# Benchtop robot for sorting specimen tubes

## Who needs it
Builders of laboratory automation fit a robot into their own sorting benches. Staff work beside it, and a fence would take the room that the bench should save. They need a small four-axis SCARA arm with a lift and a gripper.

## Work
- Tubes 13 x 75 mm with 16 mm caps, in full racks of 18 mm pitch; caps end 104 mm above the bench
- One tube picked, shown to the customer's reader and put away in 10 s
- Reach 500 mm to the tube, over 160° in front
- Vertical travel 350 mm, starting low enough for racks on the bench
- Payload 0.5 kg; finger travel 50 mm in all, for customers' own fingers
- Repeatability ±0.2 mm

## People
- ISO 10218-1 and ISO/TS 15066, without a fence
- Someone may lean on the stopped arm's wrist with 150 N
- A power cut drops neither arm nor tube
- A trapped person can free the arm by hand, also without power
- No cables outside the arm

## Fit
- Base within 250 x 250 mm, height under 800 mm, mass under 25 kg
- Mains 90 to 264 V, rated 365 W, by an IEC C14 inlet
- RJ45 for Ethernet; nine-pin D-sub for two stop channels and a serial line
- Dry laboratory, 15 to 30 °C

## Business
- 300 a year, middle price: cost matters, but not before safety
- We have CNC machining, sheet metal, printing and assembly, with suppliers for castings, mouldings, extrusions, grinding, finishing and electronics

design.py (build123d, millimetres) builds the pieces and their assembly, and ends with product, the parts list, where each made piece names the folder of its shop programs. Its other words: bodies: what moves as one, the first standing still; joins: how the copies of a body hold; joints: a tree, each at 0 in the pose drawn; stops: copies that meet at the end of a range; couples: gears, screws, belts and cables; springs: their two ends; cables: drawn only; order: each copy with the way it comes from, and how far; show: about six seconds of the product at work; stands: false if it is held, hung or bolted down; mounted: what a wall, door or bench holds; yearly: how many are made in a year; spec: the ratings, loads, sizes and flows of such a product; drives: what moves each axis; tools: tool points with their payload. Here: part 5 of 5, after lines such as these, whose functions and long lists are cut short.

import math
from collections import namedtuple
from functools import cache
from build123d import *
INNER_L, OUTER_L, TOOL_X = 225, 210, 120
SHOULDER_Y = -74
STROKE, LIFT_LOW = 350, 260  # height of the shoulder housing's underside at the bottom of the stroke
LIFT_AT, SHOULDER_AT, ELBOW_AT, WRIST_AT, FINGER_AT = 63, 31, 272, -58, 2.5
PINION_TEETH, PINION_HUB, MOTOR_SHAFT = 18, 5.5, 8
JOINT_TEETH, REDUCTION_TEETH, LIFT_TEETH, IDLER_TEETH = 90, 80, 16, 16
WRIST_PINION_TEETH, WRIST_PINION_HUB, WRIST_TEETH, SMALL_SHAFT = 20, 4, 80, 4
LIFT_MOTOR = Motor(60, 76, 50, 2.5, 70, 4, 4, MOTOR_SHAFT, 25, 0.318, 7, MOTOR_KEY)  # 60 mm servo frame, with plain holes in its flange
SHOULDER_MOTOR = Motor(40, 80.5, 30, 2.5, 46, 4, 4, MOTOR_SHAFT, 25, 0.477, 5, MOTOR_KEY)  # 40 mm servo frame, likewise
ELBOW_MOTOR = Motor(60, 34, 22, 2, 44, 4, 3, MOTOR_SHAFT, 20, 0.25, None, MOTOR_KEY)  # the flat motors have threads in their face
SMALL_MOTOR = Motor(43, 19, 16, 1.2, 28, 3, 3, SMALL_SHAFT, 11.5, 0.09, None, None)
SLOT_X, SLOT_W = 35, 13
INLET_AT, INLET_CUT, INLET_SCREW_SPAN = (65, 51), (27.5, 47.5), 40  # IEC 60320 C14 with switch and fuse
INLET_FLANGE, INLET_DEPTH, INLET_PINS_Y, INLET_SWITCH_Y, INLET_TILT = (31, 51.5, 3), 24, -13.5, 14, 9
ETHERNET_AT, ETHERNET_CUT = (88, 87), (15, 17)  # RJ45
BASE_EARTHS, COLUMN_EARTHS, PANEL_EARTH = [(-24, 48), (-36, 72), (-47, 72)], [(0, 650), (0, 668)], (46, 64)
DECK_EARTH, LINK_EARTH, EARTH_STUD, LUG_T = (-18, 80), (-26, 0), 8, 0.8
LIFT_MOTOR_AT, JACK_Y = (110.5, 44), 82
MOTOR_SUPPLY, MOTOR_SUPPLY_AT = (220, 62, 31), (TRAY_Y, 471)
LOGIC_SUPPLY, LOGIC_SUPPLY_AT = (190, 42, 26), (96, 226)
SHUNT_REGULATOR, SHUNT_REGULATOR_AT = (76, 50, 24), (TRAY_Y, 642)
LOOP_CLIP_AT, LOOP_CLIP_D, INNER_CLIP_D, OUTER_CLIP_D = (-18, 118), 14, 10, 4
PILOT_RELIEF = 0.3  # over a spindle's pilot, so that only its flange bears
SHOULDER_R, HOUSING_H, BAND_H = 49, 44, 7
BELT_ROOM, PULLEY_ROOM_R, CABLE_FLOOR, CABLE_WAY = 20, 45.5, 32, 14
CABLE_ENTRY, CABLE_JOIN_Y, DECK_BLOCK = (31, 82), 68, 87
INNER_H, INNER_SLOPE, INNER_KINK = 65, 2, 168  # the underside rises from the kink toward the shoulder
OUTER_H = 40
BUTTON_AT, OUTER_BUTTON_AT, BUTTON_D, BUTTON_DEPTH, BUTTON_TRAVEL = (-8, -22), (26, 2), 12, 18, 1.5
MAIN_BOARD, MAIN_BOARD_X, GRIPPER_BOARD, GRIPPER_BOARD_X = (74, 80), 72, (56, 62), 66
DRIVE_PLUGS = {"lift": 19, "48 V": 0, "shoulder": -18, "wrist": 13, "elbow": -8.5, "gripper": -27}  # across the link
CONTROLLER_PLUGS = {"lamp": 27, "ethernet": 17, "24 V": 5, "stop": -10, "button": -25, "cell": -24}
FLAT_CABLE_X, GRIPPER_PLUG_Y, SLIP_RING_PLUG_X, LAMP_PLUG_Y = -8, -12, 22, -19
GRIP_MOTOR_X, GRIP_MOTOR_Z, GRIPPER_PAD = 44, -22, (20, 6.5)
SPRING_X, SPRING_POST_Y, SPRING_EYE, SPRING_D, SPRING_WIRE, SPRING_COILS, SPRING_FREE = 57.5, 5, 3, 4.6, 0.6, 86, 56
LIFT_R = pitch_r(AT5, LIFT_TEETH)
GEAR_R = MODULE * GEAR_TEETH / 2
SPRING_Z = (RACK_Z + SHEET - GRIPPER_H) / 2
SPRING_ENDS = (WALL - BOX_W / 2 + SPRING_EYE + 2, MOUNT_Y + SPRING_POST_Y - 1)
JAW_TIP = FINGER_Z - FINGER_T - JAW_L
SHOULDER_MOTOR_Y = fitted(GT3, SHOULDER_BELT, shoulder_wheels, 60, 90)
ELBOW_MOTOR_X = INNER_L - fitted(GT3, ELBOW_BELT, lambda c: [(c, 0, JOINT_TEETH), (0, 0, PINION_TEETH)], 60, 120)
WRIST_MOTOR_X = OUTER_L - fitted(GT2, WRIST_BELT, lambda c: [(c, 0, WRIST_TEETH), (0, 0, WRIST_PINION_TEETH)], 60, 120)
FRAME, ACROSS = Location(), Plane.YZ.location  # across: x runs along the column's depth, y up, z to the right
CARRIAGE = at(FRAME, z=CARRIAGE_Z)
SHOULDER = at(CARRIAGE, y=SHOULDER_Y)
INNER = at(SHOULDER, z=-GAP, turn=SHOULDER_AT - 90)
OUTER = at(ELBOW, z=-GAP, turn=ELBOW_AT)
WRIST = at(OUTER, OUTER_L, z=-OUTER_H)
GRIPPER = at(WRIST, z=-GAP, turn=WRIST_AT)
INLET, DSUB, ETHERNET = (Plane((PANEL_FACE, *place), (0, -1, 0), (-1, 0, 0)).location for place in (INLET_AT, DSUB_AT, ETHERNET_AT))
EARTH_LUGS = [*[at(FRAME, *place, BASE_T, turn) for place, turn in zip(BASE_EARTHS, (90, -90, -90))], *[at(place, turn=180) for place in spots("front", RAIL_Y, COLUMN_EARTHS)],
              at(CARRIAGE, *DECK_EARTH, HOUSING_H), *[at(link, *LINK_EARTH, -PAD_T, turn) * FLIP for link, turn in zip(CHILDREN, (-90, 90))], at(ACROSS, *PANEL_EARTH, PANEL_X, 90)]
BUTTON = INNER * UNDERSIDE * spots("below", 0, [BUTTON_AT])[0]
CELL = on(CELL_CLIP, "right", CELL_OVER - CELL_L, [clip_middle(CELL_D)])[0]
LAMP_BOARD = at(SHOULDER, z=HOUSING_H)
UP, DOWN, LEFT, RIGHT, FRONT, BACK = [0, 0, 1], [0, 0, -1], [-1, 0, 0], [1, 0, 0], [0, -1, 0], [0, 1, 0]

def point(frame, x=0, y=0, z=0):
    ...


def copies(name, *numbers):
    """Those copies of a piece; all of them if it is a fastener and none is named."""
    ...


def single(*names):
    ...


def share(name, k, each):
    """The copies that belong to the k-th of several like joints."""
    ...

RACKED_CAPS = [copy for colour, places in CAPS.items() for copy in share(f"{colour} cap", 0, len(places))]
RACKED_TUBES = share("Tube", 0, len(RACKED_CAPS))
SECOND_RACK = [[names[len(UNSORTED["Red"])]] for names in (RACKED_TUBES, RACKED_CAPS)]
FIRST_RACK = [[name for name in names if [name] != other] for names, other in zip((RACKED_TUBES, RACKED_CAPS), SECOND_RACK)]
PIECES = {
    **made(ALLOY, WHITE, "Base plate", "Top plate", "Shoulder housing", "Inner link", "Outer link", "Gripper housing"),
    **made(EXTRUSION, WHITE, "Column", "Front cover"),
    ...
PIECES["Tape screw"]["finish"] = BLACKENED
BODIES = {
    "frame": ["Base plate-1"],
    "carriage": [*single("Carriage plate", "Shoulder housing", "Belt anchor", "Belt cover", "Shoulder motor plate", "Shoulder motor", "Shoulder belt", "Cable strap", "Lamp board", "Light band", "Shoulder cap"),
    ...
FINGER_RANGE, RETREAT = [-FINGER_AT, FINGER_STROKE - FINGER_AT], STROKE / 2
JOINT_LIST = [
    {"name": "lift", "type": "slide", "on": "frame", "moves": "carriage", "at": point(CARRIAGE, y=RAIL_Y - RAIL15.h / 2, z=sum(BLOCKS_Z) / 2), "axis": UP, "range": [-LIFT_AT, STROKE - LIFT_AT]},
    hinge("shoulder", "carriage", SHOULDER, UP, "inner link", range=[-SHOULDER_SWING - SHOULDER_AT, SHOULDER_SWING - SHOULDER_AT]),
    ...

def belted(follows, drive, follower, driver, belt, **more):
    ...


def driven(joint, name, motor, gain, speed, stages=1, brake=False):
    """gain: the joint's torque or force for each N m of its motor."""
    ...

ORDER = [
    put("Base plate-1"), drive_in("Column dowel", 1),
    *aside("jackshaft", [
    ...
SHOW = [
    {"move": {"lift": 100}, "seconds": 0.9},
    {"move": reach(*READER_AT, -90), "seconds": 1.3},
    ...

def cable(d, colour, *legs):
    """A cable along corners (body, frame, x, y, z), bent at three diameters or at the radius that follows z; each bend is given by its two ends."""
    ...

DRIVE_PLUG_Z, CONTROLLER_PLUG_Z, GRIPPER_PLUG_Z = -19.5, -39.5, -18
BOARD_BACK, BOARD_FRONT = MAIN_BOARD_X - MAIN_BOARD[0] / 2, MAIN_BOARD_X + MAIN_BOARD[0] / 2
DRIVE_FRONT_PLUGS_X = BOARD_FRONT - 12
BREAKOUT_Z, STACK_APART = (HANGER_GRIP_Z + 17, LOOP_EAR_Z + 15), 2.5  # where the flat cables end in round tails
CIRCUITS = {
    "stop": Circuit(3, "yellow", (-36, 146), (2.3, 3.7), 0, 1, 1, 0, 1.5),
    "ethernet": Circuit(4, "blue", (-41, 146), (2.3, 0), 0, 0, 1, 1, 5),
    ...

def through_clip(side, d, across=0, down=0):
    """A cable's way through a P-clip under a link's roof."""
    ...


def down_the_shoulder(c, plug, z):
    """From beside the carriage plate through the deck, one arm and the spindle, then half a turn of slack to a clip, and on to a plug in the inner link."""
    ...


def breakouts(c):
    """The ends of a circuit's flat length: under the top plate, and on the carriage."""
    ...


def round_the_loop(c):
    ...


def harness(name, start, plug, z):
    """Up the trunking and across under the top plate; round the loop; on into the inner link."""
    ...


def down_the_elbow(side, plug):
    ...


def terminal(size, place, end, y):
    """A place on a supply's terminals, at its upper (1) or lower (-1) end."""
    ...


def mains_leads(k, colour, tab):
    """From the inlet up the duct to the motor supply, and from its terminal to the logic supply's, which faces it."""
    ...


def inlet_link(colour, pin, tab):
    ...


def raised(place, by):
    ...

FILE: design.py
def lug_end(body, k):
    return body, EARTH_LUGS[k - 1], (17, 0, 2.2), (24, 0, 2.2)


def earth_lead(first, last, *legs):
    """Between two ring terminals."""
    body, lug, *end = lug_end(*last)
    return cable(2, "green", lug_end(*first), *legs, (body, lug, *end[::-1]))


def arm_earth():
    """From the column round the loop to the deck, and on through both spindles to the links."""
    c, lane, x = CIRCUITS["earth"], -6, CABLE_ENTRY[0] - STACK_APART
    (top, end), low, arm, over = breakouts(c), CABLE_FLOOR + c.high, -SLOT_X - 2.4, HOUSING_H + 6
    body, lug, *deck = lug_end("carriage", 6)
    return [cable(2, "green", lug_end("frame", 5), ("frame", FRAME, (-24, top[1], top[2] + 8), (*top[:2], top[2] + 8), top)), round_the_loop(c),
            cable(2, "green", ("carriage", CARRIAGE, *raised(end, 3), (x, end[1] + 2, 14), (x, end[1] + 2, over, 20), (x, DECK_EARTH[1] + 10, over)), (body, lug, *deck[::-1])),
            earth_lead(("carriage", 6), ("inner link", 7), ("carriage", CARRIAGE, (11, 71, over - 6), (-1, 68, low + 9), (lane, 58, low + 6), (lane, 50, low), (arm, 19, low), (arm, -13, low), (-22, -28, low + 5), (lane, -44, low + 8), (lane, SHOULDER_Y, low + 8)),
                       ("inner link", CARRIAGE, (lane, SHOULDER_Y, -20)), ("inner link", INNER, (12, -16, -19), (-12, -31, -16))),
            earth_lead(("inner link", 7), ("outer link", 8), ("inner link", INNER, (-13, -31, -18), (12, -30, -17), (28, -30, -11.5), (115, -30, -11.5), (128, -33.2, -14), (160, -33.2, -14), (186, -6.5, -14), (INNER_L - 1, -6.5, -14)),
                       ("outer link", INNER, (INNER_L - 1, -6.5, -INNER_H - 19)), ("outer link", OUTER, (10, 10, -17), (-12, 31, -16)))]


EARTH_TAB, EARTH_X = (0, INLET_PINS_Y + 2), [x for x, _ in BASE_EARTHS]
# Supply: mains 90-264 V through the inlet's T 6.3 A fuse and two-pole switch, on insulated receptacles. Its three cores (0.75 mm2) lie in a sleeve, and pass the carriage inside the mains duct.
#   The earth goes to its own screw in the base plate and to both supplies; leads bond the connector panel, the column, the carriage and both links to it.
#   48 V 7.3 A, motor supply, trimmed to 45 V: past the shunt regulator, which burns the energy of braking from 48 V up, on 2 x 1 mm2 to the drive board,
#   whose four DRV8432 bridges (7 A, cut off at 9.7 A) feed the lift, shoulder, elbow and wrist motors (6.6 A peak at most, on cores of 0.34 mm2).
#   24 V 4.2 A, logic supply, which limits at 5 A: on 2 x 0.5 mm2 to the controller board, which makes 5 V (encoders, lamp) and 3.3 V, and feeds the brake and the gripper board.
# The loop is two flat high-flex cables, 20 x 2.5, clamped at both ends: the outer has 24 V, Ethernet and the stop circuit, the inner earth, 48 V and the lift motor. They bend in one plane only.
# Each motor has one cable with its three phases and its encoder's supply, 3.6 V backup cell and RS-485 pair; the lift's also has the brake (24 V 0.3 A).
# Stop: each of the socket's two channels has its own pulsed output, fused at 350 mA. When either opens, the brake closes and the gripper board loses its supply at once, and the processor
#   ramps the arm down; a second later two more relays take the gates' supply, and resting contacts short the shoulder's and elbow's windings. The stop relays' contacts are read back.
# The buttons under both links feed the brake past those relays. The outer link's has two cores of its own in the gripper board's cable; its leads are drawn without their slack. The flat cable joins controller and drive board.
# The gripper board (24 V, RS-485) has its own bridge, and reaches the gripper motor (two ways a phase) and its encoder through the slip ring; the slow gripper needs no more than 24 V.
CABLES = [
    *[inlet_link(colour, (7 * s, INLET_PINS_Y - 2), (4 * s, INLET_SWITCH_Y - 3.5)) for colour, s in (("brown", 1), ("blue", -1))],
    cable(2, "green", ("frame", FRAME, point(INLET, *EARTH_TAB, -INLET_DEPTH - 8), (EARTH_X[0], INLET_AT[0], 39.5), (EARTH_X[0], 74, 28), *[point(EARTH_LUGS[0], x, 0, 2.2) for x in (26, 17)])),
    earth_lead(("frame", 2), ("frame", 4), ("frame", FRAME, (EARTH_X[1], 47, 92), (-36, 56, 101), (-36, 124, 101), (*CIRCUITS["earth"].riser, 125), (*CIRCUITS["earth"].riser, COLUMN_EARTHS[0][1]))),
    earth_lead(("frame", 3), ("frame", 9), ("frame", FRAME, (EARTH_X[2], 47, 88))),
    *arm_earth(),
    cable(4.5, "orange", ("frame", FRAME, terminal(MOTOR_SUPPLY, MOTOR_SUPPLY_AT, 1, 8), terminal(SHUNT_REGULATOR, SHUNT_REGULATOR_AT, -1, 8))),
    *[lead for k, colour, tab in ((-1, "brown", (4, INLET_SWITCH_Y + 3.5)), (0, "green", EARTH_TAB), (1, "blue", (-4, INLET_SWITCH_Y + 3.5))) for lead in mains_leads(k, colour, tab)],
    *harness("stop", [point(DSUB, z=-10), point(DSUB, z=-21), (-48, 76, 100), (-44, 110, 100), (-36, 146, 100)], CONTROLLER_PLUGS["stop"], CONTROLLER_PLUG_Z),
    *harness("ethernet", [point(ETHERNET, z=-30), (-41, 146, ETHERNET_AT[1])], CONTROLLER_PLUGS["ethernet"], CONTROLLER_PLUG_Z),  # by an angled plug, which leads it away from the carriage plate
    *harness("lift", raised((-47.5, 127, LIFT_MOTOR_AT[1] + LIFT_MOTOR.size / 2 - 2), 35), DRIVE_PLUGS["lift"], DRIVE_PLUG_Z),
    *harness("24 V", [*raised(terminal(LOGIC_SUPPLY, LOGIC_SUPPLY_AT, -1, 8), -20), (-46, 138.5, 113)], CONTROLLER_PLUGS["24 V"], CONTROLLER_PLUG_Z - 3.5),
    *harness("48 V", [*raised(terminal(SHUNT_REGULATOR, SHUNT_REGULATOR_AT, 1, 8), 14), (-42, 112, 692)], DRIVE_PLUGS["48 V"], DRIVE_PLUG_Z - 4.5),
    cable(4.5, "black", ("carriage", CARRIAGE, (0, SHOULDER_MOTOR_Y + SHOULDER_MOTOR.size / 2 + 2, -58), (28.5, 98, -40), (28.5, 98, -14)), *down_the_shoulder(CIRCUITS["shoulder"], DRIVE_PLUGS["shoulder"], DRIVE_PLUG_Z)),
    *[cable(1.3, colour, ("inner link", CELL, (0, s, 0), (0, s, -8)), ("inner link", INNER, (BOARD_FRONT + 8, CONTROLLER_PLUGS["cell"] - 8 + s, CONTROLLER_PLUG_Z - 5), *[(BOARD_FRONT + x, CONTROLLER_PLUGS["cell"] + s, CONTROLLER_PLUG_Z) for x in (5, 0)]))
      for colour, s in (("red", -1), ("black", 1))],
    cable(2, "white", ("carriage", LAMP_BOARD, (0, LAMP_PLUG_Y, 2.5), (0, -8, 2.5)), ("inner link", SHOULDER, (0, -8, -37)),
          ("inner link", INNER, (8, CONTROLLER_PLUGS["lamp"], CONTROLLER_PLUG_Z), (BOARD_BACK, CONTROLLER_PLUGS["lamp"], CONTROLLER_PLUG_Z))),
    *[cable(1.3, colour, ("inner link", BUTTON, (x, 0, -BUTTON_DEPTH - 4), (x, 0, -BUTTON_DEPTH - 14)), ("inner link", INNER, (8, y, -26), (20, y, CONTROLLER_PLUG_Z), (BOARD_BACK, y, CONTROLLER_PLUG_Z)))
      for colour, x, y in (("red", -2.5, CONTROLLER_PLUGS["button"] - 1), ("black", 2.5, CONTROLLER_PLUGS["button"] + 1))],
    *[cable(1.3, colour, ("outer link", OUTER, (OUTER_BUTTON_AT[0] + 1, OUTER_BUTTON_AT[1] + 2.5 * s, GRIPPER_PLUG_Z), (GRIPPER_BOARD_X - GRIPPER_BOARD[0] / 2, OUTER_BUTTON_AT[1] + s, GRIPPER_PLUG_Z)))
      for colour, s in (("red", -1), ("black", 1))],
    cable(0.3, "white", ("inner link", INNER, *[(MAIN_BOARD_X + FLAT_CABLE_X, MAIN_BOARD[1] / 2 + y, z) for y, z in ((-2, -16.5), (3, -16.5), (3, -38.2), (-2, -38.2))])),
    cable(4, "black", ("inner link", INNER, (DRIVE_FRONT_PLUGS_X, DRIVE_PLUGS["elbow"], DRIVE_PLUG_Z), (ELBOW_MOTOR_X - ELBOW_MOTOR.size / 2 + 1.5, DRIVE_PLUGS["elbow"], DRIVE_PLUG_Z))),
    cable(4, "black", *down_the_elbow(1, DRIVE_PLUGS["wrist"]), ("outer link", OUTER, (-33, 7, -21), *through_clip(1, OUTER_CLIP_D), (26, 20, -25), (78, 17, -25), (WRIST_MOTOR_X - 18, 12, -16))),
    cable(4, "grey", *down_the_elbow(-1, DRIVE_PLUGS["gripper"]), ("outer link", OUTER, (-28, -3, -21), *through_clip(-1, OUTER_CLIP_D), (24, GRIPPER_PLUG_Y, GRIPPER_PLUG_Z), (GRIPPER_BOARD_X - GRIPPER_BOARD[0] / 2, GRIPPER_PLUG_Y, GRIPPER_PLUG_Z))),
    cable(3, "black", ("outer link", OUTER, (GRIPPER_BOARD_X + SLIP_RING_PLUG_X, GRIPPER_PLUG_Y, GRIPPER_PLUG_Z), (95, GRIPPER_PLUG_Y, GRIPPER_PLUG_Z), (110, -25.3, -15), (138, -25.3, -10), (168, 0, -6), (OUTER_L - 12, 0, -6), (OUTER_L - 3, 0, PILOT_RELIEF - 8.6))),
    cable(3, "black", ("gripper", GRIPPER, (0, 0, -GRIPPER_PAD[1]), (0, 0, -17), (GRIP_MOTOR_X - SMALL_MOTOR.size / 2, 0, -17))),
]

product = {
    "name": "Four-axis collaborative SCARA for tube sorting",
    "yearly": 300,
    "pieces": PIECES,
    "bodies": BODIES,
    "joins": [
        *[[pin, piece, "press"] for pin, piece in zip(copies("Column dowel"), single("Base plate", "Column"))], ["Earth stud-1", "Connector panel-1", "press"],
        *[[nut, sheet, "press"] for k, sheet in enumerate(("Supply tray-1", "Connector panel-1", "Tape bar-1", "Tape bar-2")) for nut in share("Clinch nut", k, 2)],
        ["Idler pin-1", "Idler fork-1", "press"], ["Ethernet socket-1", "Connector panel-1", "snap"], ["Lift pivot pin-1", "Jackshaft housing-1", "press"],
        *[["Stop bush-1", other, "press"] for other in single("Stop pin", "Inner link")], *[[part, "Shoulder housing-1", "press"] for part in [*copies("Shoulder bumper", 1, 2), "Deck dowel-1"]],
        *[[f"{pin}-{k}", f"Joint pulley-{k}", "press"] for pin in ("Striker pin", "Link dowel") for k in (1, 2)], ["Gripper dowel-1", "Wrist pulley-1", "press"],
        *[[pin, "Gripper housing-1", "press"] for pin in copies("Grip plate dowel")], ["Gripper plug-1", "Gripper housing-1", "snap"],
        ["Cell stud-1", "Inner cover-1", "press"], ["Encoder cell-1", "Cell clip-1", "clamp"], ["Trunking-1", "Column-1", "glue"],
        *[[insert, "Mains duct-1", "press"] for insert in copies("Duct insert", 1, 2)],
        *[["Drive sleeve-1", other, "press"] for other in single("Slip ring rotor", "Gripper housing")], ["Thermal pad-1", "Inner link-1", "glue"],
        *[[chip, "Drive board-1", "solder"] for chip in share("Bridge chip", 0, 4)],
        *[[pad, f"Jaw-{k + 1}", "glue"] for k in (0, 1) for pad in share("Jaw pad", k, 2)],
        *[[cap, tube, "press"] for cap, tube in zip(RACKED_CAPS + ["White cap-1"], RACKED_TUBES + ["Held tube-1"])],
        *[[tube, f"Tube rack-{k}", "rests"] for k, (tubes, _) in enumerate((FIRST_RACK, SECOND_RACK), 1) for tube in tubes],
    ],
    "joints": JOINT_LIST,
    "stops": [  # the strikers of shoulder and elbow meet their stops only past the ranges, which the controller keeps
        {"joint": "lift", "at": -LIFT_AT, "between": ["Carriage plate-1", "Buffer-1"]},
        {"joint": "lift", "at": STROKE - LIFT_AT, "between": ["Carriage plate-1", "Buffer-3"]},
        *[{"joint": "grip", "at": end, "between": ["Finger mount-1", "Gripper housing-1"]} for end in FINGER_RANGE],
    ],

    "couples": [
        belted("jackshaft", "lift", "Lift pulley-1", "Belt anchor-1", "Lift belt-1", ratio=-math.degrees(1 / LIFT_R)),
        belted("lift idler", "jackshaft", "Lift idler-1", "Lift pulley-1", "Lift belt-1"),
        belted("lift rotor", "jackshaft", "Motor pulley-1", "Reduction pulley-1", "Reduction belt-1"),
        belted("shoulder rotor", "shoulder", "Motor pulley-2", "Joint pulley-1", "Shoulder belt-1"),
        *[belted(f"shoulder idler {k}", "shoulder", f"Shoulder idler-{k}", "Joint pulley-1", "Shoulder belt-1") for k in (1, 2)],
        belted("elbow rotor", "elbow", "Motor pulley-3", "Joint pulley-2", "Elbow belt-1"),
        belted("wrist rotor", "wrist", "Wrist motor pulley-1", "Wrist pulley-1", "Wrist belt-1"),
        *[belted(f"tape roller {k + 2}", f"tape roller {k}", f"Tape roller-{k + 2}", f"Tape roller-{k}", f"Slot tape-{k}") for k in (1, 2)],
        {"follows": "gripper rotor", "drive": "grip", "ratio": -math.degrees(1 / GEAR_R), "between": ["Gripper pinion-1", "Rack-1"]},
        {"follows": "second finger", "drive": "gripper rotor", "ratio": -math.radians(GEAR_R), "between": ["Rack-2", "Gripper pinion-1"]},
    ],
    "springs": [{"copy": "Grip spring-1", "from": ["first finger", point(GRIPPER, SPRING_X, SPRING_ENDS[1], SPRING_Z)], "to": ["gripper", point(GRIPPER, SPRING_X, SPRING_ENDS[0], SPRING_Z)]}],
    "drives": [
        driven("lift", "Lift", LIFT_MOTOR, REDUCTION_TEETH / PINION_TEETH * 1000 / LIFT_R, 500, stages=2, brake=True),
        driven("shoulder", "Shoulder", SHOULDER_MOTOR, JOINT_TEETH / PINION_TEETH, 360),
        driven("elbow", "Elbow", ELBOW_MOTOR, JOINT_TEETH / PINION_TEETH, 720),
        driven("wrist", "Wrist", SMALL_MOTOR, WRIST_TEETH / WRIST_PINION_TEETH, 720),
        driven("grip", "Gripper", SMALL_MOTOR, 1000 / GEAR_R, 100),  # both fingers together; the spring adds to it
    ],
    "tools": [{"on": "Gripper housing-1", "at": point(GRIPPER, TOOL_X, z=JAW_TIP), "payload_kg": 0.5}],
    "order": ORDER,
    "cables": CABLES,
    "show": SHOW,
    "stands": False,
    "mounted": ["Base plate-1", *copies("Tube rack", 1, 2)],
    "spec": {"grams": 20000, "volts": 230, "watts": 365,
             "loads": [{"on": "Outer link-1", "newtons": 150, "way": DOWN, "at": point(WRIST, z=OUTER_H)}]},  # a hand that leans on the arm while the lift is braked
}
